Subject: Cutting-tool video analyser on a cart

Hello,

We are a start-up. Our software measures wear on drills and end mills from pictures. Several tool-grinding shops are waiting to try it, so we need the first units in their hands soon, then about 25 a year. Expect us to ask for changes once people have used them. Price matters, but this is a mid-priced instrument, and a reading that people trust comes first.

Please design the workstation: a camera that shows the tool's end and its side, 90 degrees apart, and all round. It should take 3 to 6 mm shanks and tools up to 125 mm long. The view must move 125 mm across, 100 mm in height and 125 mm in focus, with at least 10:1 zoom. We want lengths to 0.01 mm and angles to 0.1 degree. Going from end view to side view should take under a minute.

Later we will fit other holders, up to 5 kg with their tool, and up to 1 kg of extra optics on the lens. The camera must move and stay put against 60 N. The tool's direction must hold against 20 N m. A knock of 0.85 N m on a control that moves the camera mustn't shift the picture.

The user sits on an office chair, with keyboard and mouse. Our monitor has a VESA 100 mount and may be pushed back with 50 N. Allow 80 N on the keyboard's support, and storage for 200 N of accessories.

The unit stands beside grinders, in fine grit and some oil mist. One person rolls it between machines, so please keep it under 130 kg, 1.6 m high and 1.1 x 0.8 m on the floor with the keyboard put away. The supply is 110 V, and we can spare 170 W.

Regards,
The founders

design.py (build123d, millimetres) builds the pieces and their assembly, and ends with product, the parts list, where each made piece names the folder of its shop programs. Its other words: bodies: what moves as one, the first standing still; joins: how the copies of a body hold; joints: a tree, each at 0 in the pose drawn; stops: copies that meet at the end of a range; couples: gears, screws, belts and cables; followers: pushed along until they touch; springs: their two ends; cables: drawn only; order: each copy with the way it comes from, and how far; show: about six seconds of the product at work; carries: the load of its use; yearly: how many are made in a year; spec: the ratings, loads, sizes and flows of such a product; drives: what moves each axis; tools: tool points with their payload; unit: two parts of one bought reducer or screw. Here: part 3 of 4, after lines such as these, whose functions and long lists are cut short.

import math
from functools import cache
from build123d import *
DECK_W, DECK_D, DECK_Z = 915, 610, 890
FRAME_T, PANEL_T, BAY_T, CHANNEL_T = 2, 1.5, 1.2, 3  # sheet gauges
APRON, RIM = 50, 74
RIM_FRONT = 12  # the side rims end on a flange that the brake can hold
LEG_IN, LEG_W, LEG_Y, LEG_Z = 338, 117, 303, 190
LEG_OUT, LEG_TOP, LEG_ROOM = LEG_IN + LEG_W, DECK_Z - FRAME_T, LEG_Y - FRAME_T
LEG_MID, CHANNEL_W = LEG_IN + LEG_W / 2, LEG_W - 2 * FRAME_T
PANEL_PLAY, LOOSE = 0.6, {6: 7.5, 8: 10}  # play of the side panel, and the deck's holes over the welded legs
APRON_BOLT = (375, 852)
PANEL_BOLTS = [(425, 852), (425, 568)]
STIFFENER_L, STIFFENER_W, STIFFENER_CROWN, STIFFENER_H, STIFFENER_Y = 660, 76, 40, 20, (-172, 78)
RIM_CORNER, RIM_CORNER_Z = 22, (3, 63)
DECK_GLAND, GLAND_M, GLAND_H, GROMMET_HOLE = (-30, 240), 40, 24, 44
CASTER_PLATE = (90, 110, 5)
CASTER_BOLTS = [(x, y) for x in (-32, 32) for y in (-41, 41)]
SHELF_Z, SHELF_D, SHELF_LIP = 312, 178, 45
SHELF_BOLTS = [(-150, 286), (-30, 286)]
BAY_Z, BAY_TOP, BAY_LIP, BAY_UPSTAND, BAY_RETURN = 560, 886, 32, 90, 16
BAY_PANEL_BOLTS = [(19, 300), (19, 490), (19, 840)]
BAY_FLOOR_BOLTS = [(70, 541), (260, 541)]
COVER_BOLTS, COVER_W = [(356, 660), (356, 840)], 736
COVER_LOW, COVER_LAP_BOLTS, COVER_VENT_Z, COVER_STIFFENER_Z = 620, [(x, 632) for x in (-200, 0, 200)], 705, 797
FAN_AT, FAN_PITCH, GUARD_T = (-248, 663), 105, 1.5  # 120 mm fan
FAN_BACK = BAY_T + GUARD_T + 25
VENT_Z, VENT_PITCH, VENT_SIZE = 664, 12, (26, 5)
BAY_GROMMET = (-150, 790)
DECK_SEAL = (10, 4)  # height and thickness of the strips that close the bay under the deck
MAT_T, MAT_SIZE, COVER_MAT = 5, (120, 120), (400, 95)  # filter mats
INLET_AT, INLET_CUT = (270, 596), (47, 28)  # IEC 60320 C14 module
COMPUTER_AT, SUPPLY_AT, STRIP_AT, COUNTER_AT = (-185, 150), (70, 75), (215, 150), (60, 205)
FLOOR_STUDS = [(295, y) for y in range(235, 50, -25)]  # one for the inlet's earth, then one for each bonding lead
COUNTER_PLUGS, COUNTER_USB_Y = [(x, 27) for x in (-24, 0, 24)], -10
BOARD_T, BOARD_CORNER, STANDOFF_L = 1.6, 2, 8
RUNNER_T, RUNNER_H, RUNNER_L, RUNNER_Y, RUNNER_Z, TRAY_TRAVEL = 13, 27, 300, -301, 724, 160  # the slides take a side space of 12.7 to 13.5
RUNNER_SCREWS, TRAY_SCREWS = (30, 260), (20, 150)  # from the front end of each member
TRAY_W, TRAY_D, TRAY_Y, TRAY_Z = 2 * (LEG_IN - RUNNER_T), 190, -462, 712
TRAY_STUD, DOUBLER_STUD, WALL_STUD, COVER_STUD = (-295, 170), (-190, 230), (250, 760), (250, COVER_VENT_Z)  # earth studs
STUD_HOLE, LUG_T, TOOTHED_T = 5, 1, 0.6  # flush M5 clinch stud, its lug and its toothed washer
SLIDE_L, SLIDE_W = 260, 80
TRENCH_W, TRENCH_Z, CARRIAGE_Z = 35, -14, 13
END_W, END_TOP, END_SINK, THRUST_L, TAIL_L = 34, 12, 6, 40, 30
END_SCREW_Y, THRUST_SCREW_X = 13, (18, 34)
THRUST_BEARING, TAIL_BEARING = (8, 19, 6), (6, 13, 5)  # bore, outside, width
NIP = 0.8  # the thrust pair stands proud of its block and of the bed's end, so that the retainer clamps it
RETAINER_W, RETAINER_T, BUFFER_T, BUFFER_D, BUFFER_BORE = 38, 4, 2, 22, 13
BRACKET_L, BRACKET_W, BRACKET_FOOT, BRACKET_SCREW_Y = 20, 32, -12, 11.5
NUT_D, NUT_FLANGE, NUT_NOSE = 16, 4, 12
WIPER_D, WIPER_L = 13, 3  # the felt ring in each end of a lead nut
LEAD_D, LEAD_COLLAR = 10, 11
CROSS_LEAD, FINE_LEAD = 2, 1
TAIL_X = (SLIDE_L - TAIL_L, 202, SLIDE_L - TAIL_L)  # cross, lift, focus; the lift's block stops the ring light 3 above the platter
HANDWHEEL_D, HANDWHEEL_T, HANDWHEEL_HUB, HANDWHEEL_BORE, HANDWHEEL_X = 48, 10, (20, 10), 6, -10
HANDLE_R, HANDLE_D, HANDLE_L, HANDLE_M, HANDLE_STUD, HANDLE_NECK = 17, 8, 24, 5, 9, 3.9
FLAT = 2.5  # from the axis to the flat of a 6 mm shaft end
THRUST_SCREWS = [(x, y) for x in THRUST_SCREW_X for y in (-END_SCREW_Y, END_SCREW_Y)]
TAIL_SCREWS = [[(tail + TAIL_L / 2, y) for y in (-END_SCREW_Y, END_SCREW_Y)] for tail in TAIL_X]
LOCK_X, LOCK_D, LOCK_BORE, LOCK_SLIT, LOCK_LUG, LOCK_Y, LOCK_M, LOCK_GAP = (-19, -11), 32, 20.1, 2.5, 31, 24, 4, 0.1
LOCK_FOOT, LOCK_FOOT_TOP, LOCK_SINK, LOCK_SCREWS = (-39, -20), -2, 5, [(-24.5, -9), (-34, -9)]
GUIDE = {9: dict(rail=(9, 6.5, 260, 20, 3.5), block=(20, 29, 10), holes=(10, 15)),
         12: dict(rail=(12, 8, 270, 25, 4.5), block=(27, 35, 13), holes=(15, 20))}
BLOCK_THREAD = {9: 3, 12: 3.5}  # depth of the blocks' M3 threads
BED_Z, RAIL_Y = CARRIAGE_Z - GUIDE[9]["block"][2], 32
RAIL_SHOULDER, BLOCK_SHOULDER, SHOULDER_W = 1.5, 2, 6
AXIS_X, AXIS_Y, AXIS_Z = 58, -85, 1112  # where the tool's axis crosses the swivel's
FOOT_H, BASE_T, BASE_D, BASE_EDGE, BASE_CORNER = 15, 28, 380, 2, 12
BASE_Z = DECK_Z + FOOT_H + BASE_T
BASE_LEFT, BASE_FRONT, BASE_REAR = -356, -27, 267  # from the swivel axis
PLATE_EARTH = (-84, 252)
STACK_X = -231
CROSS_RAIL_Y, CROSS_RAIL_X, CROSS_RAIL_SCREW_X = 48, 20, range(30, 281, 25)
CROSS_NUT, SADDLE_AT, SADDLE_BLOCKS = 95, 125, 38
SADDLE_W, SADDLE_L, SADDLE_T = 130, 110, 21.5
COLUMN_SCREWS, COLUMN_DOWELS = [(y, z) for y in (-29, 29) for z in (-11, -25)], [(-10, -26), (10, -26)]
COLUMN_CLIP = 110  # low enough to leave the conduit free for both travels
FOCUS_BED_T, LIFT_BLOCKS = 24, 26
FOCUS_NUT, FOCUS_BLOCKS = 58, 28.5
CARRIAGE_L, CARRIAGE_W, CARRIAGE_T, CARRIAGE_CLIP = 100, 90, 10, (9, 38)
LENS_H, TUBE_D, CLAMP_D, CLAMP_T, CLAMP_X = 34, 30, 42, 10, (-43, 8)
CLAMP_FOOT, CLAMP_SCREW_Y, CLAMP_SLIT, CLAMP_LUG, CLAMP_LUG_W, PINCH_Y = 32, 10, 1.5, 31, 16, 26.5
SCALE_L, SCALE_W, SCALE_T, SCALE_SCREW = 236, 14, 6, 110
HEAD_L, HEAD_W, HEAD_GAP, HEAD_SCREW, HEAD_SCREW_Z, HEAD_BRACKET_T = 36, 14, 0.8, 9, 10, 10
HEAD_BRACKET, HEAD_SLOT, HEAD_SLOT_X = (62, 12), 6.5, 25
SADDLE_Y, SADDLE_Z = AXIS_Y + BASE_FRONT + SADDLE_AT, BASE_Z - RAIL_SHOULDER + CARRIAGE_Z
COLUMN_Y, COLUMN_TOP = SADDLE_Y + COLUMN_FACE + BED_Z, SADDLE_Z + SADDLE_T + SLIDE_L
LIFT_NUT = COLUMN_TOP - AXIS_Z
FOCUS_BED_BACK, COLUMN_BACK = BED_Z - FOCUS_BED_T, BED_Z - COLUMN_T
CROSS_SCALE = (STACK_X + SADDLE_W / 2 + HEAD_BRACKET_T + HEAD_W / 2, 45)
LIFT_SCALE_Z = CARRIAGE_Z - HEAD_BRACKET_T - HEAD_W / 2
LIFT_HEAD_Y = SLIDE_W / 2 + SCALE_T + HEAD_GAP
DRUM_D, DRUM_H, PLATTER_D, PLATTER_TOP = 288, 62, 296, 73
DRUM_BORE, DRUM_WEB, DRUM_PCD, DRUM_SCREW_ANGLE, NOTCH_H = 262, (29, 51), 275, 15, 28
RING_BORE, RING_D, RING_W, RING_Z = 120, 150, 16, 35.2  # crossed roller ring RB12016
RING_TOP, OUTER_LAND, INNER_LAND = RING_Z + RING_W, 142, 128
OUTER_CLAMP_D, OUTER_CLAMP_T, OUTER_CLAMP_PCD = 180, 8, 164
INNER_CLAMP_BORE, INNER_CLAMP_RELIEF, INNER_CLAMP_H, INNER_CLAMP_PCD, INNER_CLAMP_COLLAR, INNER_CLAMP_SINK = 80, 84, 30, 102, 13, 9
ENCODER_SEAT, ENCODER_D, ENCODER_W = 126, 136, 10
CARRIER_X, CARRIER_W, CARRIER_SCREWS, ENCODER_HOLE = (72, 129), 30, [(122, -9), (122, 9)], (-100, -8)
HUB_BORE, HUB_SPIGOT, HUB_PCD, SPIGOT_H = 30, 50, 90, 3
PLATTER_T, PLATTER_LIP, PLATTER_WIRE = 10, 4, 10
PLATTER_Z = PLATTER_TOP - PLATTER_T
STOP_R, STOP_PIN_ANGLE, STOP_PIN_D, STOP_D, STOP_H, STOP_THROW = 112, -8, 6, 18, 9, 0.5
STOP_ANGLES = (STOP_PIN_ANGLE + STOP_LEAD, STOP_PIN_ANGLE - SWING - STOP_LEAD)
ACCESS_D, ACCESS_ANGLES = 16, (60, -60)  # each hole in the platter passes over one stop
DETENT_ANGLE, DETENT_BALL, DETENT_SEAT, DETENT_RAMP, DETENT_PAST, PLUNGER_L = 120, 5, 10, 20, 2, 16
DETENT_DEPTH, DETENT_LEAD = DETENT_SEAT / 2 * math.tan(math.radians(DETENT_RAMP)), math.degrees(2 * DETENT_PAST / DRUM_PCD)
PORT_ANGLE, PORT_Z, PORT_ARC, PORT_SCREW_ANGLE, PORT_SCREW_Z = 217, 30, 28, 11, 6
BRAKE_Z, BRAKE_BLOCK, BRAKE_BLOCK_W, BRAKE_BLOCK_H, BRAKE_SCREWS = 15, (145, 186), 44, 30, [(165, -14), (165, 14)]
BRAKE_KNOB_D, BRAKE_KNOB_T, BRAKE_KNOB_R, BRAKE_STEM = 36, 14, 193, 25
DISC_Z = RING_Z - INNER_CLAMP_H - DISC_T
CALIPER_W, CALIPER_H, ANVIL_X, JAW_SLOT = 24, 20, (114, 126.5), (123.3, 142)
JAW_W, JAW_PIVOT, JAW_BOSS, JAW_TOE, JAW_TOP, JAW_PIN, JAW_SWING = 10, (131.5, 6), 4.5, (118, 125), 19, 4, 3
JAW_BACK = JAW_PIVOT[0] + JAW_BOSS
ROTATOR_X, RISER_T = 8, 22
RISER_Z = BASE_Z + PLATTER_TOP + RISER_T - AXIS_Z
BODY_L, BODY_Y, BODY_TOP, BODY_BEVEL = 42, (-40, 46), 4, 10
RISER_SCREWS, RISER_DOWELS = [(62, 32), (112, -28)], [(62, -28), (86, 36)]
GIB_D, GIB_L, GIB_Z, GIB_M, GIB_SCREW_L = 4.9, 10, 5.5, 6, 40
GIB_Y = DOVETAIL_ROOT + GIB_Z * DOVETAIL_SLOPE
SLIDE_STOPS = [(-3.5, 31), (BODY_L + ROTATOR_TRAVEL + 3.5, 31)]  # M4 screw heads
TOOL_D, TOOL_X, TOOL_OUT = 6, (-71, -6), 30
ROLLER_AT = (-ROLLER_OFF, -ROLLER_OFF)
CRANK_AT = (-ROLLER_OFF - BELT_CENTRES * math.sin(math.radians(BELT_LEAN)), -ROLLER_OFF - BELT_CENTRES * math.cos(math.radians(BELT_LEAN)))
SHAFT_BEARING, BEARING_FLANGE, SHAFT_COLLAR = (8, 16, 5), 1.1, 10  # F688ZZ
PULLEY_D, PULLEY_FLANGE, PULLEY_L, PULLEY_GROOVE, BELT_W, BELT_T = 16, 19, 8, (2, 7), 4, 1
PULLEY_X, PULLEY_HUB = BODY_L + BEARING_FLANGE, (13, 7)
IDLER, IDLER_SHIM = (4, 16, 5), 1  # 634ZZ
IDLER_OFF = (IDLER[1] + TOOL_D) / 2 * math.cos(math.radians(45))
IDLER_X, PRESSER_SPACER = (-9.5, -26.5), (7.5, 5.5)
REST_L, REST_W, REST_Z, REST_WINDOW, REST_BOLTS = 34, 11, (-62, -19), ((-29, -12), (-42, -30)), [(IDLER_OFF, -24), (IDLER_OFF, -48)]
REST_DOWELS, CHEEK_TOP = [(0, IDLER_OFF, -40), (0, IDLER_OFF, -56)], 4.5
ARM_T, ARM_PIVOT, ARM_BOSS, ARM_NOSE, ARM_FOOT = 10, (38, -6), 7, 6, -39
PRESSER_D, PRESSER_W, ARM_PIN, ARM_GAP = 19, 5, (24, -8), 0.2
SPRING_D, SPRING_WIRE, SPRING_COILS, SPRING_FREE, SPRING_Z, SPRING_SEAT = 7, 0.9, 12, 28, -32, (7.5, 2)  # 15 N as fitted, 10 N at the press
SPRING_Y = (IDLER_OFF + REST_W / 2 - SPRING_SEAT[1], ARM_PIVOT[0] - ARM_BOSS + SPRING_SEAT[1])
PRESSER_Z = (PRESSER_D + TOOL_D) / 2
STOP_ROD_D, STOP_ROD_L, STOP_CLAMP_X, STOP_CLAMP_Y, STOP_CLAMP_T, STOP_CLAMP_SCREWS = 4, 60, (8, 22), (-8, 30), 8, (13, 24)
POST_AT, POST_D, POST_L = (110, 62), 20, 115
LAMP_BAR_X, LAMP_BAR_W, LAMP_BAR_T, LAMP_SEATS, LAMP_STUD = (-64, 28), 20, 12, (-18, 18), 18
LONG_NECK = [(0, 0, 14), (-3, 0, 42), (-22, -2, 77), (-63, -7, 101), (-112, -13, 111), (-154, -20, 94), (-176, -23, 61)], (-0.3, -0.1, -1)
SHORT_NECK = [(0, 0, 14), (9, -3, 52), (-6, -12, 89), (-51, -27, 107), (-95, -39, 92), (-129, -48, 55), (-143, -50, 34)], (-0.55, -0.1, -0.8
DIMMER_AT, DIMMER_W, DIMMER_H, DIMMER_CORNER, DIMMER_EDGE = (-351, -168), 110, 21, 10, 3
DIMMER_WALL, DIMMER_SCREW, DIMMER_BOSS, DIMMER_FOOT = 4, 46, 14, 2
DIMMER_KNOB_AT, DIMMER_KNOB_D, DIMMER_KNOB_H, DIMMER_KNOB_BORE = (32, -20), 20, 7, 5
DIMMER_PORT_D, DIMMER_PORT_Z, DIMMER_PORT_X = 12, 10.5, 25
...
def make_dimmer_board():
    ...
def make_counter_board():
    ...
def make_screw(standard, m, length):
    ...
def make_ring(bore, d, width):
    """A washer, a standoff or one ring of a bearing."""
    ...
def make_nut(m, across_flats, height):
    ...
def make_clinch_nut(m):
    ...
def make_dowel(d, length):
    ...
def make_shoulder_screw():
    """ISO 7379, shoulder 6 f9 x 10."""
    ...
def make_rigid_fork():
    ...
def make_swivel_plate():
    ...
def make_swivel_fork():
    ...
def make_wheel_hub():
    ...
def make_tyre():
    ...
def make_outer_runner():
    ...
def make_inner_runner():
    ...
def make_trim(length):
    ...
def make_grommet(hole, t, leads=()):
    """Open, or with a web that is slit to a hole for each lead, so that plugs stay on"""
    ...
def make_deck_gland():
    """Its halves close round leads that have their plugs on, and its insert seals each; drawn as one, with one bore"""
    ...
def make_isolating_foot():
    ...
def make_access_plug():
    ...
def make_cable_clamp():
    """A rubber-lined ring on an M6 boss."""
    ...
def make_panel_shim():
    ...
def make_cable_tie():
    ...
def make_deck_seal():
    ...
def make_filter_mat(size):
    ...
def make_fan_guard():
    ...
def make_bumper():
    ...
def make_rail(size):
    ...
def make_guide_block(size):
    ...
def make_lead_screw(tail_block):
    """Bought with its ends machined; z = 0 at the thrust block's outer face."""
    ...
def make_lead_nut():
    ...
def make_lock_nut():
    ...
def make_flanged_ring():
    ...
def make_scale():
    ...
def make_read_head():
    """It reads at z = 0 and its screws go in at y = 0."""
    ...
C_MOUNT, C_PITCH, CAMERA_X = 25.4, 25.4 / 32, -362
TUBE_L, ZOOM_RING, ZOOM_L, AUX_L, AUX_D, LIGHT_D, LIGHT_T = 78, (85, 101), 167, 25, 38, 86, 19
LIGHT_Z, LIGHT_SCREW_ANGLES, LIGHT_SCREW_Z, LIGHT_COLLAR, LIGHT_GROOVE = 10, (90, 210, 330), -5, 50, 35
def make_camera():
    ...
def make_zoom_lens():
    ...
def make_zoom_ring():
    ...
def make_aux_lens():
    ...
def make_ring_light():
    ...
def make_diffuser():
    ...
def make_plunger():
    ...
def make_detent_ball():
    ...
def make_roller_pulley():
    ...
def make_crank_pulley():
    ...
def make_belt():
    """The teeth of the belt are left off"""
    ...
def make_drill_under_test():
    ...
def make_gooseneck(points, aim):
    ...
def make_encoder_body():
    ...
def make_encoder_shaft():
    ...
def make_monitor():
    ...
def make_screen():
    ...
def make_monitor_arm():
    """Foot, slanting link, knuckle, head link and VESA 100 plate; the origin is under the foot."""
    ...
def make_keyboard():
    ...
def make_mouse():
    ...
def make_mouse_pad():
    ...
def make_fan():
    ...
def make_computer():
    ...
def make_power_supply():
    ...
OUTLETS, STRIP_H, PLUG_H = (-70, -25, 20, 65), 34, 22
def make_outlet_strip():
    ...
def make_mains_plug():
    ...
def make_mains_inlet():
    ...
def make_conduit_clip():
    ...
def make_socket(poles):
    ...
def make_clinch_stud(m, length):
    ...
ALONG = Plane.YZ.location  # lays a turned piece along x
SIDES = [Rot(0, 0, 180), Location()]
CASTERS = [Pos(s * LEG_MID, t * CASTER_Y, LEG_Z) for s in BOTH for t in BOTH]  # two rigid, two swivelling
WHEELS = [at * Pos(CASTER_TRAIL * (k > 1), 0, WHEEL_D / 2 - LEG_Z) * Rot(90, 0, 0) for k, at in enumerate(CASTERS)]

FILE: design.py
RUNNERS = [Pos(-LEG_IN, RUNNER_Y, RUNNER_Z), Pos(LEG_IN, RUNNER_Y, RUNNER_Z) * Rot(0, 180, 0)]
SWIVEL = Pos(AXIS_X, AXIS_Y, BASE_Z)
CROSS = Plane((STACK_X, AXIS_Y + BASE_FRONT, BASE_Z - RAIL_SHOULDER), x_dir=BACK, z_dir=UP).location
LIFT = Plane((STACK_X, COLUMN_Y, COLUMN_TOP), x_dir=DOWN, z_dir=FRONT).location
FOCUS = Plane((STACK_X - SLIDE_L / 2, COLUMN_Y - CARRIAGE_Z + FOCUS_BED_BACK, AXIS_Z), x_dir=RIGHT, z_dir=FRONT).location
SLIDES, NUT_AT, CRANK_ANGLES = [CROSS, LIFT, FOCUS], (CROSS_NUT, LIFT_NUT, FOCUS_NUT), (20, 50, 180)
SPINDLES = [slide * ALONG * Rot(0, 0, a) for slide, a in zip(SLIDES, CRANK_ANGLES)]
BRACKETS = [slide * Pos(x, 0, 0) for slide, x in zip(SLIDES, NUT_AT)]
SADDLE = Pos(STACK_X, SADDLE_Y, SADDLE_Z)
CARRIAGE = FOCUS * Pos(FOCUS_NUT, 0, CARRIAGE_Z)
LENS_CLAMPS = [CARRIAGE * Plane((x, 0, CARRIAGE_T + LENS_H), x_dir=UP, z_dir=RIGHT).location for x in CLAMP_X]
OPTICS = Pos(CAMERA_X, AXIS_Y, AXIS_Z) * ALONG
LIGHT = OPTICS * Pos(0, 0, ZOOM_L + LIGHT_Z)
SCALES = [Pos(*CROSS_SCALE, BASE_Z) * Rot(0, 0, 90), LIFT * Pos(SLIDE_L / 2, SLIDE_W / 2, LIFT_SCALE_Z) * Rot(-90, 0, 0)]
HEADS = [Plane((CROSS_SCALE[0] + HEAD_W / 2, SADDLE_Y, BASE_Z + SCALE_T + HEAD_GAP), x_dir=BACK, z_dir=UP).location,
         LIFT * Plane((LIFT_NUT, LIFT_HEAD_Y, LIFT_SCALE_Z - HEAD_W / 2), x_dir=LEFT, z_dir=BACK).location, SWIVEL * SWIVEL_HEAD]
CLIPS = [CARRIAGE * Pos(*CARRIAGE_CLIP, CARRIAGE_T), LIFT * Plane((COLUMN_CLIP, 0, COLUMN_BACK), x_dir=FRONT, z_dir=DOWN).location]
ROTATOR = Pos(AXIS_X + ROTATOR_X, AXIS_Y, AXIS_Z)
RISER = ROTATOR * Pos(0, 0, RISER_Z)
SHAFTS = [ROTATOR * Pos(0, *ROLLER_AT) * ALONG, ROTATOR * Pos(0, *CRANK_AT) * ALONG * Rot(0, 0, -90)]
SHAFT_SEATS = [shaft * end for shaft in SHAFTS for end in (Rot(180, 0, 0), Pos(0, 0, BODY_L))]
HANDWHEELS = [*[spindle * Pos(0, 0, HANDWHEEL_X) * Rot(0, 180, 0) for spindle in SPINDLES], SHAFTS[1] * Pos(0, 0, PULLEY_X + PULLEY_L)]
PRESSER = ROTATOR * Plane((0.05 - ARM_T, 0, PRESSER_Z), z_dir=LEFT).location
IDLERS = seats([(x - IDLER[2] / 2, IDLER_OFF, -IDLER_OFF) for x in IDLER_X], RIGHT, ROTATOR)
POST = RISER * Pos(*POST_AT, -RISER_T)
LAMP_BAR = POST * Pos(0, 0, POST_L)
GIB = RISER * Pos(BODY_L / 2, GIB_Y, GIB_Z)
LOCKS = [slide * Pos(sum(LOCK_X) / 2, LOCK_Y, LOCK_D / 2 + LOCK_GAP) for slide in SLIDES]
PORT = SWIVEL * Rot(0, 0, PORT_ANGLE)
DETENT = SWIVEL * Pos(polar(DRUM_PCD / 2, DETENT_ANGLE, PLATTER_Z))
BALL_DROP = DETENT_BALL / 2 / math.cos(math.radians(DETENT_RAMP)) - DETENT_DEPTH * (1 - 2 * DETENT_PAST / DETENT_SEAT)
DIMMER = Pos(*DIMMER_AT, DIMMER_Z)
DIMMER_KNOB = DIMMER * Pos(*DIMMER_KNOB_AT, DIMMER_KNOB_Z)
DIMMER_ENCODER = DIMMER * Pos(*DIMMER_KNOB_AT, DIMMER_BOARD_Z + BOARD_T)
BONDED = ("cover", "leg 2", "deck", "plate", "leg 1", "tray", "panel")  # in the order of their studs in the bay floor
# Earth studs, one lug on each: the sheet, the masked face that the lug lies on, and the sheet's thickness
EARTH_STUDS = {"inlet": ("Bay floor-1", Pos(*FLOOR_STUDS[0], BAY_Z), BAY_T),
               **{f"to {where}": ("Bay floor-1", Pos(*at, BAY_Z), BAY_T) for where, at in zip(BONDED, FLOOR_STUDS[1:])},
               "tray": ("Keyboard tray-1", Pos(0, TRAY_Y, TRAY_Z - PANEL_T) * Pos(TRAY_STUD) * Rot(180, 0, 0), PANEL_T),
               "deck": ("Doubler-1", Pos(*DOUBLER_STUD, LEG_TOP - CHANNEL_T) * Rot(180, 0, 0), CHANNEL_T),
               "panel": ("Bay panel-1", Plane((WALL_STUD[0], BAY_T, WALL_STUD[1]), DOWN, BACK).location, BAY_T),
               "cover": ("Bay cover-1", Plane((COVER_STUD[0], LEG_Y, COVER_STUD[1]), LEFT, FRONT).location, BAY_T),
               "leg 1": ("Left leg-1", Plane((-LEG_IN, *WALL_STUD), DOWN, RIGHT).location, FRAME_T),
               "leg 2": ("Right leg-1", Plane((LEG_IN, *WALL_STUD), DOWN, LEFT).location, FRAME_T)}
EARTHS = [*[at for _, at, _ in EARTH_STUDS.values()], SWIVEL * Pos(PLATE_EARTH)]
MAINS_PLUGS = [Pos(*STRIP_AT, BAY_Z) * Pos(0, y, STRIP_H) for y in OUTLETS[:3]]  # 24 V supply, computer, monitor
COUNTER_Z = BAY_Z - BAY_T + STANDOFF_L


def across(points, x, outward):
    """Places on both legs' inner walls, left first."""
    return [p for s in BOTH for p in seats([(s * x, y, z) for y, z in points], (s * outward, 0, 0))]


def fore_and_aft(points, y, way):
    return seats([(s * x, y, z) for s in BOTH for x, z in points], way)


def on_each(frames, points, way=UP):
    return [p for frame in frames for p in seats(points, way, frame)]


def rail_seat(size):
    _, height, _, _, sink = GUIDE[size]["rail"]
    return height - sink


CAP, BUTTON, HEX, GRUB, THUMB = "ISO4762", "ISO7380", "ISO4017", "ISO4026", "knurled thumb screw DIN 464"
HEAD_SCREWS = [(s * HEAD_SCREW, 0, HEAD_SCREW_Z) for s in BOTH]
STOP_CLAMP_MID = sum(STOP_CLAMP_X) / 2
# Screws: standard, thread, length and places. Caster and arm bolts, disc screws, set screws, handles and the plunger go in with thread locker.
SCREWS = {
    "Caster bolt": (BUTTON, 8, 16, on_each(CASTERS, level(CASTER_BOLTS, -CASTER_PLATE[2]), DOWN)),
    "Frame bolt": (BUTTON, 6, 10, across(BAY_PANEL_BOLTS + BAY_FLOOR_BOLTS, LEG_IN - BAY_T, -1)),
    "Shelf bolt": (BUTTON, 6, 10, across(SHELF_BOLTS, LEG_IN - PANEL_T, -1)),
    "Panel bolt": (BUTTON, 8, 12, fore_and_aft(PANEL_BOLTS[1:], -LEG_Y, FRONT) + fore_and_aft(PANEL_BOLTS, LEG_Y, BACK)),
    "Apron bolt": (BUTTON, 8, 12, fore_and_aft([APRON_BOLT, PANEL_BOLTS[0]], -DECK_D / 2, FRONT)),
    "Deck screw": (BUTTON, 6, 10, seats(level(ALL_DECK_SCREWS, DECK_Z))),
    "Cover screw": (BUTTON, 6, 10, fore_and_aft(COVER_BOLTS, LEG_Y + BAY_T, BACK) + seats([(x, LEG_Y + BAY_T, z) for x, z in COVER_LAP_BOLTS], BACK)),
    "Runner screw": (BUTTON, 4, 6, across(RUNNER_BOLTS, LEG_IN - 1.5, -1)),
    "Tray screw": (BUTTON, 4, 5, across([(RUNNER_Y - TRAY_TRAVEL + y, RUNNER_Z) for y in TRAY_SCREWS], TRAY_W / 2 - PANEL_T, -1)),
    "Unit screw": (BUTTON, 4, 8, seats(level(UNIT_SCREWS, BAY_Z + 2))),
    "Counter screw": (BUTTON, 3, 6, seats(level(COUNTER_POSTS, COUNTER_Z + BOARD_T))),
    "Foot screw": (BUTTON, 6, 8, seats(level(DECK_FEET, LEG_TOP), DOWN)),
    "Arm bolt": (CAP, 6, 16, seats(level(DECK_ARM_BOLTS, LEG_TOP - CHANNEL_T - WASHER[2]), DOWN)),
    "Cable clamp screw": (BUTTON, 6, 10, seats([(DOUBLER_X[1] - CHANNEL_T, DECK_GLAND[1], LEG_TOP - LOOM_DROP)], LEFT)),
    "VESA screw": (BUTTON, 4, 10, seats([(x, MONITOR_T + 3, z) for x in span(VESA) for z in span(VESA)], BACK, Pos(MONITOR_AT))),
    "Cross rail screw": (CAP, 3, 8, seats(level(CROSS_RAIL_SCREWS, rail_seat(12)), UP, CROSS)),
    "Lift rail screw": (CAP, 3, 8, seats(level(LIFT_RAIL_SCREWS, BED_Z + rail_seat(9)), UP, LIFT)),
    "Focus rail screw": (CAP, 3, 8, seats(level(FOCUS_RAIL_SCREWS, BED_Z + rail_seat(9)), UP, FOCUS)),
    "End block screw": (CAP, 3, 25, [p for slide, tail in zip(SLIDES, TAIL_SCREWS) for p in seats(level(THRUST_SCREWS + tail, END_TOP - END_SINK), UP, slide)]),
    "Retainer screw": (CAP, 3, 10, on_each(SLIDES, [(-NIP - RETAINER_T, s * END_SCREW_Y, 0) for s in BOTH], LEFT)),
    "Nut screw": (CAP, 3, 10, on_each(BRACKETS, [(BRACKET_L / 2 + NUT_FLANGE, s * BRACKET_SCREW_Y, 0) for s in BOTH], RIGHT)),
    "Handwheel set screw": (GRUB, 4, 6, on_each(HANDWHEELS, [(0, FLAT + 6, HANDWHEEL_HUB[1] / 2)], BACK)),
    "Saddle screw": (CAP, 3, 16, seats(level(SADDLE_SCREWS, SADDLE_T - SADDLE_SINK), UP, SADDLE)),
    "Cross bracket screw": (CAP, 3, 20, seats(level(SADDLE_NUT_SCREWS, SADDLE_T - SADDLE_NUT_SINK), UP, SADDLE)),
    "Column screw": (CAP, 6, 25, seats(level(under_column(COLUMN_SCREWS), M6_SINK), DOWN, SADDLE)),
    "Focus bed screw": (CAP, 3, 20, seats(level(FOCUS_BED_SCREWS, BED_Z - FOCUS_BED_SINK), UP, FOCUS)),
    "Lift bracket screw": (CAP, 3, 8, seats(level(FOCUS_BED_NUT_SCREWS, TRENCH_Z - TRENCH_SINK), UP, FOCUS)),
    "Carriage screw": (CAP, 3, 8, seats(level(CARRIAGE_SCREWS, CARRIAGE_T - CARRIAGE_SINK), UP, CARRIAGE)),
    "Focus bracket screw": (CAP, 3, 10, seats(level(CARRIAGE_NUT_SCREWS, CARRIAGE_T - CARRIAGE_SINK), UP, CARRIAGE)),
    "Lens clamp screw": (CAP, 4, 12, seats(level(CLAMP_SCREWS, CARRIAGE_SINK), DOWN, CARRIAGE)),
    "Pinch screw": (CAP, 4, 16, on_each(LENS_CLAMPS, [(CLAMP_LUG_W / 2, -PINCH_Y, 0)], RIGHT)),
    "Light screw": (THUMB, 3, 8, [LIGHT * Rot(0, 0, a) * Pos(LIGHT_GROOVE / 2 + 8, 0, LIGHT_SCREW_Z) * ALONG for a in LIGHT_SCREW_ANGLES]),
    "Spindle clamp screw": (CAP, 3, 20, on_each(SLIDES, [(LOCK_X[0] + LOCK_SINK, y, z) for y, z in LOCK_SCREWS], LEFT)),
    "Cross lock screw": (THUMB, LOCK_M, 25, LOCKS[:1]),
    "Lift lock screw": (THUMB, LOCK_M, 25, LOCKS[1:2]),
    "Focus lock screw": (THUMB, LOCK_M, 25, LOCKS[2:]),
    "Scale screw": (CAP, 3, 8, on_each(SCALES, [(s * SCALE_SCREW, 0, SCALE_T - 3) for s in BOTH])),
    "Head screw": (CAP, 3, 20, on_each(HEADS, HEAD_SCREWS, FRONT)),
    "Head bracket screw": (CAP, 4, 16, on_each(HEADS[:2], [(s * HEAD_SLOT_X, HEAD_W, HEAD_SCREW_Z) for s in BOTH], FRONT)),
    "Carrier screw": (HEX, 4, 16, seats(level(CARRIER_SCREWS, HEAD_BRACKET_T), UP, PORT)),  # a spanner reaches them through the port
    "Clip screw": (BUTTON, 4, 8, on_each(CLIPS, [(0, 0, 1.5)])),
    "Drum screw": (CAP, 6, 30, seats(bolt_circle(DRUM_PCD, M6_SINK - BASE_T, DRUM_SCREW_ANGLE), DOWN, SWIVEL)),
    "Outer ring screw": (CAP, 4, 12, seats(bolt_circle(OUTER_CLAMP_PCD, RING_TOP + OUTER_CLAMP_T - 4.5), UP, SWIVEL)),
    "Inner ring screw": (CAP, 6, 30, seats(bolt_circle(INNER_CLAMP_PCD, RING_Z - INNER_CLAMP_H + INNER_CLAMP_SINK), DOWN, SWIVEL)),
    "Disc screw": (BUTTON, 4, 8, seats(bolt_circle(INNER_CLAMP_PCD, DISC_Z, 30), DOWN, SWIVEL)),
    "Platter screw": (CAP, 6, 12, seats(bolt_circle(HUB_PCD, PLATTER_TOP - 6.5, 30), UP, SWIVEL)),

    "Stop screw": (CAP, 5, 12, seats(level(STOP_SCREWS, DRUM_WEB[1] + STOP_H - 5.5), UP, SWIVEL)),
    "Clamp block screw": (CAP, 5, 30, seats(level(BRAKE_SCREWS, BRAKE_BLOCK_H - 10), UP, SWIVEL)),
    "Earth screw": (CAP, 5, 10, [EARTHS[-1] * Pos(0, 0, LUG_T + TOOTHED_T)]),
    "Port screw": (BUTTON, 3, 6, [SWIVEL * Rot(0, 0, PORT_ANGLE + a) * Pos(DRUM_D / 2 + PANEL_T, 0, PORT_Z + z) * ALONG for a, z in PORT_SCREWS]),
    "Riser screw": (CAP, 6, 25, seats(level(RISER_SCREWS, -M6_SINK), UP, RISER)),
    "Post screw": (CAP, 6, 16, seats([(0, 0, 6.5 - PLATTER_T)], DOWN, POST)),
    "Slide stop screw": (CAP, 4, 8, seats(level(SLIDE_STOPS, 0), UP, RISER)),
    "Rotator lock screw": (THUMB, GIB_M, GIB_SCREW_L, seats([(0, GIB_L + GIB_SCREW_L, 0)], BACK, GIB)),
    "Pulley set screw": (GRUB, 3, 4, seats([(0, FLAT + 4, PULLEY_X + PULLEY_L + PULLEY_HUB[1] / 2)], BACK, SHAFTS[0])),
    "Rest screw": (CAP, 5, 45, seats([(-REST_L, *REST_BOLTS[0])], LEFT, ROTATOR)),
    "Rest thumb screw": (THUMB, 5, 45, seats([(-REST_L, *REST_BOLTS[1])], LEFT, ROTATOR)),
    "Presser screw": (CAP, 5, 20, [PRESSER * Pos(0, 0, PRESSER_SPACER[1] + PRESSER_W)]),
    "Hold-down screw": (THUMB, 4, 30, seats([(-ARM_T / 2, ARM_PIN[0], ARM_PIN[1] + 3 + ARM_GAP + 30)], UP, ROTATOR)),
    "Stop clamp screw": (CAP, 3, 12, seats([(STOP_CLAMP_MID + 3, y, BODY_TOP + STOP_CLAMP_T) for y in STOP_CLAMP_SCREWS], UP, ROTATOR)),
    "Stop thumb screw": (THUMB, 3, 12, seats([(STOP_CLAMP_MID, 0, STOP_ROD_D / 2 + 12)], UP, ROTATOR)),
    "Lamp bar screw": (CAP, 6, 16, [LAMP_BAR * Pos(0, 0, LAMP_BAR_T - M6_SINK)]),
    "Dimmer board screw": (BUTTON, 3, 6, seats(level(DIMMER_HOLES, DIMMER_BOARD_Z + BOARD_T), UP, DIMMER)),
    "Dimmer floor screw": (BUTTON, 3, 8, seats(level(DIMMER_SCREWS, -PANEL_T), DOWN, DIMMER)),
    "Knob set screw": (GRUB, 3, 6, seats([(0, 1.5 + 6, 3)], BACK, DIMMER_KNOB)),
}
# Self-clinching nuts: thread and places
CLINCH_NUTS = {
    "Leg nut": (6, across(LEG_BOLTS, LEG_IN + FRAME_T, 1)),
    "Runner nut": (4, across(RUNNER_BOLTS, LEG_IN + FRAME_T, 1)),
    "Cover nut": (6, fore_and_aft(COVER_BOLTS, LEG_ROOM, FRONT)),
    "Lap nut": (6, seats([(x, LEG_Y - BAY_T, z) for x, z in COVER_LAP_BOLTS], FRONT)),
    "Apron nut": (8, fore_and_aft([APRON_BOLT], -LEG_ROOM, BACK)),
    "Deck nut": (6, seats(level(ALL_DECK_SCREWS, LEG_TOP - FRAME_T), DOWN)),
    "Caster nut": (8, on_each(CASTERS, level(CASTER_BOLTS, CHANNEL_T))),
    "Front panel nut": (8, fore_and_aft(PANEL_BOLTS, PANEL_T - LEG_ROOM, BACK)),
    "Rear panel nut": (8, fore_and_aft(PANEL_BOLTS, LEG_ROOM - PANEL_PLAY - PANEL_T, FRONT)),
    "Unit nut": (4, seats(level(UNIT_SCREWS, BAY_Z - BAY_T), DOWN)),
}


def screws(name):
    *size, places = SCREWS[name]
    return [place * make_screw(*size) for place in places]


def clinch_nuts(name):
    m, places = CLINCH_NUTS[name]
    return [place * make_clinch_nut(m) for place in places]


def placed(piece, places):
    return [place * piece for place in places]


if __name__ == "__main__":
    thrust_seats = [spindle * Pos(0, 0, z - NIP) for spindle in SPINDLES for z in (0, THRUST_BEARING[2])]
    tail_seats = [spindle * Pos(0, 0, tail + 1) for spindle, tail in zip(SPINDLES, TAIL_X)]
    nut_seats = [bracket * Pos(BRACKET_L / 2, 0, 0) for bracket in BRACKETS]
    assembly = Compound(children=[
        Pos(0, 0, DECK_Z) * make_deck(),  # Deck-1
        *placed(make_stiffener(), [*[Pos(0, y, LEG_TOP) for y in STIFFENER_Y], Pos(0, LEG_Y, COVER_STIFFENER_Z) * Rot(-90, 0, 0)]),  # Stiffener
        *placed(make_rim_corner(), [Plane((s * (DECK_W / 2 - FRAME_T), DECK_D / 2 - FRAME_T, DECK_Z + sum(RIM_CORNER_Z) / 2), (-s, 0, 0), FRONT).location for s in BOTH]),  # Rim corner
        Pos(-LEG_IN, 0, 0) * make_left_leg(),  # Left leg-1
        Pos(LEG_IN, 0, 0) * make_right_leg(),  # Right leg-1
        *placed(make_leg_cap(), [side * Pos(LEG_MID, 0, LEG_TOP) for side in SIDES]),  # Leg cap
        *placed(make_caster_channel(), [side * Pos(LEG_MID, 0, LEG_Z) for side in SIDES]),  # Caster channel
        *placed(make_side_panel(), [Pos(0, -PANEL_PLAY / 2, 0) * side * Pos(LEG_OUT, 0, 0) for side in SIDES]),  # Side panel
        *placed(make_panel_shim(), [Plane((s * x, LEG_ROOM, z), (s, 0, 0), FRONT).location for s in BOTH for x, z in PANEL_BOLTS]),  # Panel shim
        Pos(0, 0, SHELF_Z) * make_shelf(),  # Shelf-1
        Location() * make_bay_panel(),  # Bay panel-1
        Pos(0, 0, BAY_Z) * make_bay_floor(),  # Bay floor-1
        Pos(0, LEG_Y, 0) * make_bay_cover(),  # Bay cover-1
        Pos(0, TRAY_Y, TRAY_Z) * make_keyboard_tray(),  # Keyboard tray-1
        *placed(make_outer_runner(), RUNNERS),  # Outer runner
        *placed(make_inner_runner(), [runner * Pos(0, -TRAY_TRAVEL, 0) for runner in RUNNERS]),  # Inner runner
        *placed(make_rigid_fork(), CASTERS[:2]),  # Rigid fork
        *placed(make_swivel_plate(), CASTERS[2:]),  # Caster plate
        *placed(make_swivel_fork(), CASTERS[2:]),  # Swivel fork
        *placed(make_wheel_hub(), WHEELS[:2]),  # Rigid wheel
        *placed(make_tyre(), WHEELS[:2]),  # Rigid tyre
        *placed(make_wheel_hub(), WHEELS[2:]),  # Swivel wheel
        *placed(make_tyre(), WHEELS[2:]),  # Swivel tyre
        Pos(0, (DECK_D - FRAME_T) / 2, DECK_Z + RIM) * Rot(0, 0, 90) * make_trim(DECK_W - 10),  # Rear trim-1
        *placed(make_trim(2 * RIM_Y), [Pos(x, 0, DECK_Z + (RIM + RIM_FRONT) / 2) * Rot(RIM_SLOPE, 0, 0) for x in span(DECK_W - FRAME_T)]),  # Side trim
        Pos(*DECK_GLAND, DECK_Z) * make_deck_gland(),  # Deck gland-1
        Pos(*DECK_GLAND, LEG_TOP) * Rot(180, 0, 30) * make_nut(GLAND_M, 46, 7),  # Gland nut-1
        Pos(BAY_GROMMET[0], 0, BAY_GROMMET[1]) * Rot(90, 0, 0) * make_grommet(GROMMET_HOLE, BAY_T, [(0, y, 0) for y in (-8, 8)]),  # Bay grommet-1
        *placed(make_deck_seal(), [Pos(0, y - DECK_SEAL[1], LEG_TOP) for y in (0, LEG_Y)]),  # Deck seal
        *placed(make_filter_mat(MAT_SIZE), [Pos(x, -MAT_T, z) for x, z in (FAN_AT, (0, VENT_Z))]),  # Filter mat
        Pos(0, LEG_Y + BAY_T, COVER_VENT_Z) * make_filter_mat(COVER_MAT),  # Cover mat-1
        Pos(FAN_AT[0], BAY_T, FAN_AT[1]) * Rot(-90, 0, 0) * make_fan_guard(),  # Fan guard-1
        Pos(FAN_AT[0], BAY_T + GUARD_T, FAN_AT[1]) * Rot(-90, 0, 0) * make_fan(),  # Fan-1
        *placed(make_clinch_stud(4, 35), seats([(x, 0, z) for x, z in FAN_STUDS], BACK)),  # Fan stud
        *placed(make_nut(4, 7, 5), seats([(x, FAN_BACK, z) for x, z in FAN_STUDS], BACK)),  # Fan nut
        Pos(*COMPUTER_AT, BAY_Z) * make_computer(),  # Computer-1
        Pos(*SUPPLY_AT, BAY_Z) * make_power_supply(),  # Power supply-1
        Pos(*STRIP_AT, BAY_Z) * make_outlet_strip(),  # Outlet strip-1
        *placed(make_mains_plug(), MAINS_PLUGS),  # Mains plug
        Pos(INLET_AT[0], LEG_Y, INLET_AT[1]) * make_mains_inlet(),  # Mains inlet-1
        *placed(make_clinch_stud(5, 10), [at * Pos(0, 0, -t) for _, at, t in EARTH_STUDS.values()]),  # Earth stud
        *placed(make_ring(5.3, 10, LUG_T), EARTHS),  # Earth lug
        *placed(make_ring(5.3, 10, TOOTHED_T), [at * Pos(0, 0, LUG_T) for at in EARTHS]),  # Earth washer
        *placed(make_nut(5, 8, 4.7), [at * Pos(0, 0, LUG_T + TOOTHED_T) for at in EARTHS[:-1]]),  # Earth nut
        *placed(make_ring(3, 4.2, STANDOFF_L), seats(level(COUNTER_POSTS, BAY_Z - BAY_T))),  # Counter standoff
        Pos(*COUNTER_AT, COUNTER_Z) * make_counter_board(),  # Counter board-1
        *placed(make_socket(4), seats(level(COUNTER_PLUGS, COUNTER_Z + BOARD_T), UP, Pos(COUNTER_AT))),  # Encoder socket
        *placed(make_socket(2), seats(level(DIMMER_PLUGS, DIMMER_BOARD_Z + BOARD_T), UP, DIMMER)),  # Dimmer socket
        *placed(make_isolating_foot(), seats(level(DECK_FEET, DECK_Z))),  # Isolating foot
        SWIVEL * make_base_plate(),  # Base plate-1
        *placed(make_rail(12), [CROSS * Pos(CROSS_RAIL_X, s * CROSS_RAIL_Y, 0) for s in BOTH]),  # Cross rail
        *placed(make_guide_block(12), [CROSS * Pos(SADDLE_AT + t * SADDLE_BLOCKS, s * CROSS_RAIL_Y, 0) for s in BOTH for t in BOTH]),  # Cross block
        *placed(make_rail(9), [slide * Pos(0, s * RAIL_Y, BED_Z) for slide in SLIDES[1:] for s in BOTH]),  # Rail
        *placed(make_guide_block(9), [at * Pos(t * x, s * RAIL_Y, BED_Z) for at, x in zip(BRACKETS[1:], (LIFT_BLOCKS, FOCUS_BLOCKS)) for s in BOTH for t in BOTH]),  # Guide block
        SADDLE * make_saddle(),  # Saddle-1
        LIFT * make_column(),  # Column-1
        *placed(make_dowel(5, 16), seats(level(under_column(COLUMN_DOWELS), SADDLE_T - 8), UP, SADDLE)),  # Column dowel
        FOCUS * make_focus_bed(),  # Focus bed-1
        CARRIAGE * make_carriage(),  # Carriage-1
        *placed(make_thrust_block(), SLIDES),  # Thrust block
        *placed(make_retainer(), [slide * ALONG * Pos(0, 0, -NIP - RETAINER_T) for slide in SLIDES]),  # Retainer
        *placed(make_tail_block(), [slide * Pos(tail, 0, 0) for slide, tail in zip(SLIDES, TAIL_X)]),  # Tail block
        *placed(make_nut_bracket(), BRACKETS),  # Nut bracket
        *placed(make_buffer(), [spindle * Pos(0, 0, z) for spindle, tail in zip(SPINDLES, TAIL_X) for z in (THRUST_L, tail - BUFFER_T)]),  # Buffer
        SPINDLES[0] * make_lead_screw(TAIL_X[0]),  # Cross lead screw-1
        nut_seats[0] * make_lead_nut(),  # Cross lead nut-1
        SPINDLES[1] * make_lead_screw(TAIL_X[1]),  # Lift lead screw-1
        nut_seats[1] * make_lead_nut(),  # Lift lead nut-1
        SPINDLES[2] * make_lead_screw(TAIL_X[2]),  # Focus lead screw-1
        nut_seats[2] * make_lead_nut(),  # Focus lead nut-1
        *placed(make_ring(LEAD_D + SLIP, WIPER_D, WIPER_L), [seat * Pos(x, 0, 0) * ALONG for seat in nut_seats for x in (-14, NUT_FLANGE + NUT_NOSE - WIPER_L)]),  # Nut wiper
        *placed(make_spindle_clamp(), SLIDES),  # Spindle clamp
        *placed(make_ring(8, 12, 6), thrust_seats),  # Thrust bearing inner
        *placed(make_ring(12.4, 19, 6), thrust_seats),  # Thrust bearing outer
        *placed(make_ring(6, 8.2, 5), tail_seats),  # Tail bearing inner
        *placed(make_ring(8.6, 13, 5), tail_seats),  # Tail bearing outer
        *placed(make_lock_nut(), [spindle * Pos(0, 0, -NIP) * Rot(180, 0, 0) for spindle in SPINDLES]),  # Lock nut
        *placed(make_handwheel(), HANDWHEELS),  # Handwheel
        *placed(make_handle(), [wheel * Pos(HANDLE_R, 0, HANDWHEEL_HUB[1] + HANDWHEEL_T) for wheel in HANDWHEELS]),  # Handle
        *placed(make_scale(), SCALES),  # Scale
        *placed(make_read_head(), HEADS),  # Read head
        *placed(make_head_bracket(), [head * Pos(0, HEAD_W, HEAD_SCREW_Z) * Rot(-90, 0, 0) for head in HEADS[:2]]),  # Head bracket
        *placed(make_conduit_clip(), CLIPS),  # Conduit clip
        *placed(make_lens_clamp(), LENS_CLAMPS),  # Lens clamp
        OPTICS * make_camera(),  # Camera-1
        OPTICS * make_zoom_lens(),  # Zoom lens-1
        OPTICS * Pos(0, 0, ZOOM_RING[0] + 0.05) * make_zoom_ring(),  # Zoom ring-1
        OPTICS * Pos(0, 0, ZOOM_L) * make_aux_lens(),  # Auxiliary lens-1
        LIGHT * make_ring_light(),  # Ring light-1
        LIGHT * Pos(0, 0, LIGHT_T - 5) * make_diffuser(),  # Ring light diffuser-1
        SWIVEL * make_drum(),  # Drum-1
        *placed(make_dowel(5, 16), seats(DRUM_DOWELS, UP, SWIVEL * Pos(0, 0, -8))),  # Drum dowel
        PORT * Pos(0, 0, PORT_Z) * make_port_cover(),  # Port cover-1
        PORT * make_head_carrier(),  # Head carrier-1
        SWIVEL * Pos(0, 0, RING_Z) * make_ring(RING_BORE, 134.8, RING_W),  # Swivel bearing inner-1
        SWIVEL * Pos(0, 0, RING_Z) * make_ring(135.2, RING_D, RING_W),  # Swivel bearing outer-1
        SWIVEL * Pos(0, 0, RING_TOP) * make_outer_clamp_ring(),  # Outer clamp ring-1
        SWIVEL * Pos(0, 0, RING_TOP) * make_hub(),  # Hub-1
        SWIVEL * Pos(0, 0, RING_Z) * make_inner_clamp_ring(),  # Inner clamp ring-1
        SWIVEL * Pos(0, 0, RING_Z - INNER_CLAMP_COLLAR - ENCODER_W) * make_ring(ENCODER_SEAT + 0.1, ENCODER_D, ENCODER_W),  # Encoder ring-1
        SWIVEL * Pos(0, 0, PLATTER_Z) * make_platter(),  # Platter-1
        *placed(make_access_plug(), [SWIVEL * Pos(polar(STOP_R, a, PLATTER_TOP)) for a in ACCESS_ANGLES]),  # Access plug
        SWIVEL * Pos(polar(STOP_R, STOP_PIN_ANGLE, PLATTER_TOP - 21)) * make_dowel(STOP_PIN_D, 20),  # Stop pin-1
        *placed(make_swivel_stop(), [SWIVEL * Rot(0, 0, a) * Pos(STOP_R, 0, DRUM_WEB[1]) for a in STOP_ANGLES]),  # Swivel stop
        DETENT * Pos(0, 0, -0.3) * make_plunger(),  # Plunger-1
        DETENT * Pos(0, 0, -BALL_DROP) * make_detent_ball(),  # Plunger ball-1
        SWIVEL * Pos(0, 0, DISC_Z) * make_brake_disc(),  # Brake disc-1
        SWIVEL * make_clamp_block(),  # Clamp block-1
        SWIVEL * make_clamp_jaw(),  # Clamp jaw-1
        SWIVEL * make_notch_seal(),  # Notch seal-1
        *placed(make_dowel(JAW_PIN, CALIPER_W), seats([(JAW_PIVOT[0], -CALIPER_W / 2, JAW_PIVOT[1])], BACK, SWIVEL)),  # Jaw pin
        SWIVEL * Pos(BRAKE_KNOB_R, 0, BRAKE_Z) * ALONG * make_clamp_knob(),  # Clamp knob-1
        SWIVEL * Pos(JAW_BACK, 0, BRAKE_Z) * ALONG * make_clamp_tip(),  # Clamp tip-1
        RISER * make_riser(),  # Riser-1
        *placed(make_dowel(5, 16), seats(level(RISER_DOWELS, -RISER_T - 8), UP, RISER)),  # Riser dowel
        ROTATOR * make_rotator_body(),  # Rotator body-1
        GIB * make_gib(),  # Gib-1
        *placed(make_ring(8, 10.6, 5), [seat * Pos(0, 0, BEARING_FLANGE - SHAFT_BEARING[2]) for seat in SHAFT_SEATS]),  # Shaft bearing inner
        *placed(make_flanged_ring(), SHAFT_SEATS),  # Shaft bearing outer
        SHAFTS[0] * make_roller(),  # Roller-1
        SHAFTS[1] * make_crank_shaft(),  # Crank shaft-1
        SHAFTS[0] * Pos(0, 0, PULLEY_X) * make_roller_pulley(),  # Roller pulley-1
        SHAFTS[1] * Pos(0, 0, PULLEY_X) * make_crank_pulley(),  # Crank pulley-1
        ROTATOR * Pos(PULLEY_X + sum(PULLEY_GROOVE) / 2, 0, 0) * make_belt(),  # Belt-1
        ROTATOR * make_rest_block(),  # Rest block-1
        *placed(make_dowel(4, 12), seats(REST_DOWELS, RIGHT, ROTATOR * Pos(-6, 0, 0))),  # Rest dowel
        IDLERS[1] * Pos(0, 0, -1) * make_dowel(IDLER[0], 24),  # Idler axle-1
        *placed(make_ring(4.1, 7, IDLER_SHIM), [idler * Pos(0, 0, z) for idler, z in zip(IDLERS, (-IDLER_SHIM, IDLER[2]))]),  # Idler shim
        *placed(make_ring(IDLER[0], 8.4, IDLER[2]), IDLERS),  # Idler bearing inner
        *placed(make_ring(8.8, *IDLER[1:]), IDLERS),  # Idler bearing outer
        ROTATOR * Pos(-ARM_T, 0, 0) * make_hold_down_arm(),  # Hold-down arm-1
        *placed(make_presser_spring(), seats([(-ARM_T / 2, SPRING_Y[0], SPRING_Z)], BACK, ROTATOR)),  # Presser spring
        *placed(make_shoulder_screw(), seats([(0, *ARM_PIVOT)], LEFT, ROTATOR)),  # Pivot screw
        ROTATOR * Pos(-ARM_T, *ARM_PIN) * ALONG * make_dowel(6, 20),  # Arm pin-1
        PRESSER * make_presser_spacer(),  # Presser spacer-1
        PRESSER * Pos(0, 0, PRESSER_SPACER[1]) * make_ring(5, 8.8, PRESSER_W),  # Presser bearing inner-1
        PRESSER * Pos(0, 0, PRESSER_SPACER[1]) * make_ring(9.2, PRESSER_D, PRESSER_W),  # Presser bearing outer-1
        ROTATOR * Pos(0, 0, BODY_TOP) * make_stop_clamp(),  # Stop clamp-1
        ROTATOR * Pos(TOOL_X[1], 0, 0) * ALONG * make_stop_rod(),  # Stop rod-1
        *placed(make_drill_under_test(), seats([(TOOL_X[1], 0, 0)], LEFT, ROTATOR)),  # Drill under test
        POST * make_lamp_post(),  # Lamp post-1
        LAMP_BAR * make_lamp_bar(),  # Lamp bar-1
        LAMP_BAR * Pos(LAMP_SEATS[0], 0, LAMP_BAR_T) * make_gooseneck(*LONG_NECK),  # Long gooseneck-1
        LAMP_BAR * Pos(LAMP_SEATS[1], 0, LAMP_BAR_T) * make_gooseneck(*SHORT_NECK),  # Short gooseneck-1
        *placed(make_nut(8, 13, 4), [LAMP_BAR * Pos(x, 0, 0) * Rot(180, 0, 30) for x in LAMP_SEATS]),  # Lamp nut
        DIMMER * make_dimmer_case(),  # Dimmer case-1
        DIMMER * make_dimmer_floor(),  # Dimmer floor-1
        DIMMER * Pos(0, 0, DIMMER_BOARD_Z) * make_dimmer_board(),  # Dimmer board-1
        *placed(make_ring(3, 4.2, STANDOFF_L), seats(level(DIMMER_HOLES, -PANEL_T), UP, DIMMER)),  # Dimmer standoff
        *placed(make_bumper(), seats([(2 * x / 3, y, -PANEL_T) for x, y in DIMMER_SCREWS], UP, DIMMER)),  # Dimmer foot
        DIMMER * Pos(DIMMER_PORT_X, DIMMER_W / 2, DIMMER_PORT_Z) * Rot(-90, 0, 0) * make_grommet(DIMMER_PORT_D, DIMMER_WALL),  # Dimmer grommet-1
        DIMMER * Pos(DIMMER_PORT_X, DIMMER_W / 2 - DIMMER_WALL - 1.5, DIMMER_PORT_Z) * Rot(90, 0, 0) * make_cable_tie(),  # Cable tie-1
        DIMMER_ENCODER * make_encoder_body(),  # Dimmer encoder-1
        DIMMER_ENCODER * make_encoder_shaft(),  # Dimmer encoder shaft-1
        DIMMER_KNOB * make_dimmer_knob(),  # Dimmer knob-1
        Pos(MONITOR_AT) * make_monitor(),  # Monitor-1
        Pos(MONITOR_AT) * make_screen(),  # Screen-1
        Pos(*MONITOR_POST, DECK_Z) * make_monitor_arm(),  # Monitor arm-1
        Pos(0, 0, LEG_TOP) * make_doubler(),  # Doubler-1
        *placed(make_ring(*WASHER), seats(level(DECK_ARM_BOLTS, LEG_TOP - CHANNEL_T), DOWN)),  # Arm washer
        Pos(*DECK_GLAND, LEG_TOP - LOOM_DROP) * make_cable_clamp(),  # Cable clamp-1
        Pos(*KEYBOARD_AT, TRAY_Z) * make_keyboard(),  # Keyboard-1
        Pos(*PAD_AT, DECK_Z) * make_mouse_pad(),  # Mouse pad-1
        Pos(*MOUSE_AT, DECK_Z + PAD_SIZE[2]) * make_mouse(),  # Mouse-1
        *clinch_nuts("Leg nut"),  # Leg nut
        *clinch_nuts("Runner nut"),  # Runner nut
        *clinch_nuts("Cover nut"),  # Cover nut
        *clinch_nuts("Lap nut"),  # Lap nut
        *clinch_nuts("Apron nut"),  # Apron nut
        *clinch_nuts("Deck nut"),  # Deck nut
        *clinch_nuts("Caster nut"),  # Caster nut
        *clinch_nuts("Front panel nut"),  # Front panel nut
        *clinch_nuts("Rear panel nut"),  # Rear panel nut
        *clinch_nuts("Unit nut"),  # Unit nut
        *screws("Caster bolt"),  # Caster bolt
        *screws("Frame bolt"),  # Frame bolt
        *screws("Shelf bolt"),  # Shelf bolt
        *screws("Panel bolt"),  # Panel bolt
        *screws("Apron bolt"),  # Apron bolt
        *screws("Deck screw"),  # Deck screw
        *screws("Cover screw"),  # Cover screw
        *screws("Runner screw"),  # Runner screw
        *screws("Tray screw"),  # Tray screw
        *screws("Unit screw"),  # Unit screw
        *screws("Counter screw"),  # Counter screw
        *screws("Foot screw"),  # Foot screw
        *screws("Arm bolt"),  # Arm bolt
        *screws("Cable clamp screw"),  # Cable clamp screw
        *screws("VESA screw"),  # VESA screw
        *screws("Cross rail screw"),  # Cross rail screw
        *screws("Lift rail screw"),  # Lift rail screw
        *screws("Focus rail screw"),  # Focus rail screw
        *screws("End block screw"),  # End block screw
        *screws("Retainer screw"),  # Retainer screw
        *screws("Nut screw"),  # Nut screw
        *screws("Handwheel set screw"),  # Handwheel set screw
        *screws("Saddle screw"),  # Saddle screw
        *screws("Cross bracket screw"),  # Cross bracket screw
        *screws("Column screw"),  # Column screw
        *screws("Focus bed screw"),  # Focus bed screw
        *screws("Lift bracket screw"),  # Lift bracket screw
        *screws("Carriage screw"),  # Carriage screw
        *screws("Focus bracket screw"),  # Focus bracket screw
        *screws("Lens clamp screw"),  # Lens clamp screw
        *screws("Pinch screw"),  # Pinch screw
        *screws("Light screw"),  # Light screw
        *screws("Spindle clamp screw"),  # Spindle clamp screw
        *screws("Cross lock screw"),  # Cross lock screw
        *screws("Lift lock screw"),  # Lift lock screw
        *screws("Focus lock screw"),  # Focus lock screw
        *screws("Scale screw"),  # Scale screw
        *screws("Head screw"),  # Head screw
        *screws("Head bracket screw"),  # Head bracket screw
        *screws("Carrier screw"),  # Carrier screw
        *screws("Clip screw"),  # Clip screw
        *screws("Drum screw"),  # Drum screw
        *screws("Outer ring screw"),  # Outer ring screw
        *screws("Inner ring screw"),  # Inner ring screw
        *screws("Disc screw"),  # Disc screw
        *screws("Platter screw"),  # Platter screw
        *screws("Stop screw"),  # Stop screw
        *screws("Clamp block screw"),  # Clamp block screw
        *screws("Earth screw"),  # Earth screw
        *screws("Port screw"),  # Port screw
        *screws("Riser screw"),  # Riser screw
        *screws("Post screw"),  # Post screw
        *screws("Slide stop screw"),  # Slide stop screw
        *screws("Rotator lock screw"),  # Rotator lock screw
        *screws("Pulley set screw"),  # Pulley set screw
        *screws("Rest screw"),  # Rest screw
        *screws("Rest thumb screw"),  # Rest thumb screw
        *screws("Presser screw"),  # Presser screw
        *screws("Hold-down screw"),  # Hold-down screw
        *screws("Stop clamp screw"),  # Stop clamp screw
        *screws("Stop thumb screw"),  # Stop thumb screw
        *screws("Lamp bar screw"),  # Lamp bar screw
        *screws("Dimmer board screw"),  # Dimmer board screw
        *screws("Dimmer floor screw"),  # Dimmer floor screw
        *screws("Knob set screw"),  # Knob set screw
    ])


# ======== Product

CART_PAINT, BLACK, BLACK_PLASTIC, PALE = "#cfccb2 paint", "black anodised", "black plastic", "aluminium"
ALU, ALU_SHEET, SHEET, TURNING_STEEL, STAINLESS = "aluminium 6061-T6", "aluminium 5052-H32", "steel DC01", "free-cutting steel 11SMnPb30", "stainless steel 303"

MADE = [(SHEET, CART_PAINT, ["Deck", "Rim corner", "Stiffener", "Doubler", "Left leg", "Right leg", "Leg cap", "Caster channel", "Side panel", "Shelf", "Bay panel", "Bay floor", "Bay cover", "Keyboard tray"]),
        (ALU, BLACK, ["Base plate", "Saddle", "Column", "Focus bed", "Carriage", "Thrust block", "Tail block", "Nut bracket", "Head bracket", "Lens clamp", "Drum", "Outer clamp ring", "Hub", "Platter",
                      "Spindle clamp", "Head carrier", "Clamp block", "Riser", "Rotator body", "Lamp post", "Lamp bar", "Dimmer case"]),
        (ALU, PALE, ["Handwheel", "Rest block", "Hold-down arm", "Stop clamp", "Dimmer knob"]),
        (ALU_SHEET, BLACK, ["Port cover", "Dimmer floor"]),
        (STAINLESS, "stainless steel", ["Handle", "Presser spacer"]),
        ("stainless spring steel 301", "stainless steel", ["Brake disc"]),
        ("spring steel", "steel", ["Presser spring"]),
        ("tool steel O1", "steel", ["Stop rod"]),
        (TURNING_STEEL, "blackened steel", ["Swivel stop", "Clamp knob"]),
        ("steel C45", "blackened steel", ["Inner clamp ring", "Clamp jaw", "Crank shaft"]),
        ("steel C45", "steel", ["Roller"]),
        ("structural steel S355", "blackened steel", ["Retainer"]),
        ("brass C360", "brass", ["Clamp tip", "Gib"]),
        ("rubber NBR", "black rubber", ["Buffer", "Notch seal"]),
        ("FR4", "green plastic", ["Dimmer board", "Counter board"])]


def thread(male, d, start, end, pitch=None):
    return {"male": male, "d": d, "pitch": pitch or PITCH[d], "from": list(start), "to": list(end)}


def axial(male, d, z0, z1, pitch=None):
    return thread(male, d, (0, 0, z0), (0, 0, z1), pitch)


def buy(name, finish, material, grams, *threads):
    return {"bought": name, "finish": finish, "material": material, "grams": grams, **({"threads": list(threads)} if threads else {})}


def bought_screw(piece, standard, m, length, _):
    name = f"{standard} M{m}x{length}"
    finish = "zinc steel" if standard == BUTTON or piece in ("Carriage screw", "Rest screw", "Rest thumb screw", "Hold-down screw") else "blackened steel"
    return buy(name, finish, "steel", m**3 // 6, axial(True, m, 0, -length)) if standard == THUMB else {"bought": name, "finish": finish}


def bought_guide(size, rail_grams, block_grams):
    name, (a, b), high = f"miniature linear guide MGN{size}C, rail with two preloaded blocks", GUIDE[size]["holes"], GUIDE[size]["block"][2]
    return buy(name, "steel", "steel", rail_grams), buy(name, "steel", "steel", block_grams, *[thread(False, 3, (x, y, high), (x, y, high - BLOCK_THREAD[size])) for x in span(a) for y in span(b)])


def bought_feed(lead, tail):
    name = f"lead screw 10 x {lead}, {tail + 37} long, with machined ends and anti-backlash bronze nut recessed for wipers"
    return buy(name, "stainless steel", "stainless steel", 150, axial(True, 8, HANDWHEEL_X, 1 - NIP, 1)), buy(name, "bronze", "phosphor bronze", 42)


RIGID, BRAKED = "rigid plate caster, 140 mm wheel, 150 kg", "swivel plate caster with total-lock brake, 140 mm wheel, 150 kg"
RUNNER = "ball-bearing keyboard slide 27 x 300 with hold-in and hold-out detents, 15 N"
ZOOM, DISPLAY = "12:1 zoom lens with click stops and C-mount adapter tube", "21 inch monitor 110 V 25 W, VESA 100"
THRUST, CROSSED, FLANGED = "angular contact ball bearing 719/8, 8 x 19 x 6", "sealed crossed roller bearing RB12016, 120 x 150 x 16", "flanged ball bearing F688ZZ, 8 x 16 x 5"
TYRED, PLUNGER, KNOB_ENCODER, RING_LIGHT = "urethane-tyred ball bearing 5 x 19 x 5", "spring plunger M8 x 16 with acetal ball, 10 to 20 N", "rotary encoder EC11 with push switch", "LED ring light 24 V 6 W"
PIECES = {
    **{name: {"folder": name.lower().replace(" ", "_").replace("-", "_"), "material": material, "finish": finish} for material, finish, names in MADE for name in names},
    **{name: bought_screw(name, *row) for name, row in SCREWS.items()},
    **{name: {"bought": f"CLINCH M{m}"} if m < 8 else buy("self-clinching nut M8", "zinc steel", "steel", 4, axial(False, 8, CLINCH[8][2], -0.9)) for name, (m, _) in CLINCH_NUTS.items()},
    **dict(zip(("Cross rail", "Cross block", "Rail", "Guide block"), bought_guide(12, 175, 34) + bought_guide(9, 99, 16))),
    **{f"{slide} lead {part}": bought for slide, lead, tail in zip(("Cross", "Lift", "Focus"), (CROSS_LEAD, FINE_LEAD, FINE_LEAD), TAIL_X)
       for part, bought in zip(("screw", "nut"), bought_feed(lead, tail))},
    **{name: {"bought": "ISO2338 5x16"} for name in ("Column dowel", "Drum dowel", "Riser dowel")},
    **{name: {"bought": "ISO2338 6x20"} for name in ("Stop pin", "Arm pin")},
    **{name: {"bought": "ISO2338 4x24"} for name in ("Jaw pin", "Idler axle")},
    "Rest dowel": {"bought": "ISO2338 4x12"},
    "Arm washer": {"bought": "ISO7089 M6"},
    **{name: {"bought": f"STANDOFF M3x{STANDOFF_L}"} for name in ("Counter standoff", "Dimmer standoff")},
    "Outer runner": buy(RUNNER, "blackened steel", "steel", 130),
    "Inner runner": buy(RUNNER, "zinc steel", "steel", 100, *[thread(False, 4, (RUNNER_T, y, 0), (8.6, y, 0)) for y in TRAY_SCREWS]),
    "Rigid fork": buy(RIGID, "zinc steel", "steel", 750),
    "Rigid wheel": buy(RIGID, "#c9c6c2 plastic", "PP", 250),
    "Rigid tyre": buy(RIGID, "#4d4843 plastic", "rubber", 280),
    "Caster plate": buy(BRAKED, "zinc steel", "steel", 500),
    "Swivel fork": buy(BRAKED, "zinc steel", "steel", 800),
    "Swivel wheel": buy(BRAKED, "#c9c6c2 plastic", "PP", 250),
    "Swivel tyre": buy(BRAKED, "#4d4843 plastic", "rubber", 280),
    "Rear trim": buy("clip-on edge trim for 2 mm sheet, 905 long", "black rubber", "rubber", 60),
    "Side trim": buy("clip-on edge trim for 2 mm sheet, 602 long", "black rubber", "rubber", 40),
    "Deck gland": buy("split cable gland M40 x 1.5 with multi-hole insert and gasket, IP54", BLACK_PLASTIC, "PC V0", 40, axial(True, GLAND_M, 0, -14, 1.5)),
    "Gland nut": buy("split lock nut M40 x 1.5", BLACK_PLASTIC, "PA6", 6, axial(False, GLAND_M, 0, 7, 1.5)),
    "Bay grommet": buy("grommet for a 44 mm hole in 1.2 mm sheet, with a slit web for two leads", "black rubber", "rubber", 7),
    "Deck seal": buy("self-adhesive cellular rubber strip 10 x 4, 676 long", "black rubber", "rubber", 6),
    "Filter mat": buy("self-extinguishing filter fleece 120 x 120 x 5 with hook tape", "white plastic", "PA6 V0", 3),
    "Cover mat": buy("self-extinguishing filter fleece 400 x 95 x 5 with hook tape", "white plastic", "PA6 V0", 8),
    "Nut wiper": buy("oiled felt ring 10 x 13 x 3", "white plastic", "PA6", 0.2),
    "Dimmer grommet": buy("grommet for a 12 mm hole in a 4 mm wall", "black rubber", "rubber", 1),
    "Fan": buy("fan 120 x 25, 24 V 2 W", BLACK_PLASTIC, "PBT-GF30", 150),
    "Fan guard": buy("finger guard 120 x 120 with 4.5 mm gaps", BLACK_PLASTIC, "ABS V0", 12),
    "Fan stud": {"bought": "STUD M4x35", "finish": CART_PAINT},  # its head is coated with the panel
    "Fan nut": {"bought": "ISO10511 M4"},
    "Access plug": buy("blanking plug for a 16 mm hole", "black rubber", "rubber", 2),
    "Cable clamp": buy("rubber-lined cable clamp 18 with an M6 boss", "zinc steel", "steel", 35, thread(False, 6, (-LOOM_REACH, 0, 0), (10 - LOOM_REACH, 0, 0))),
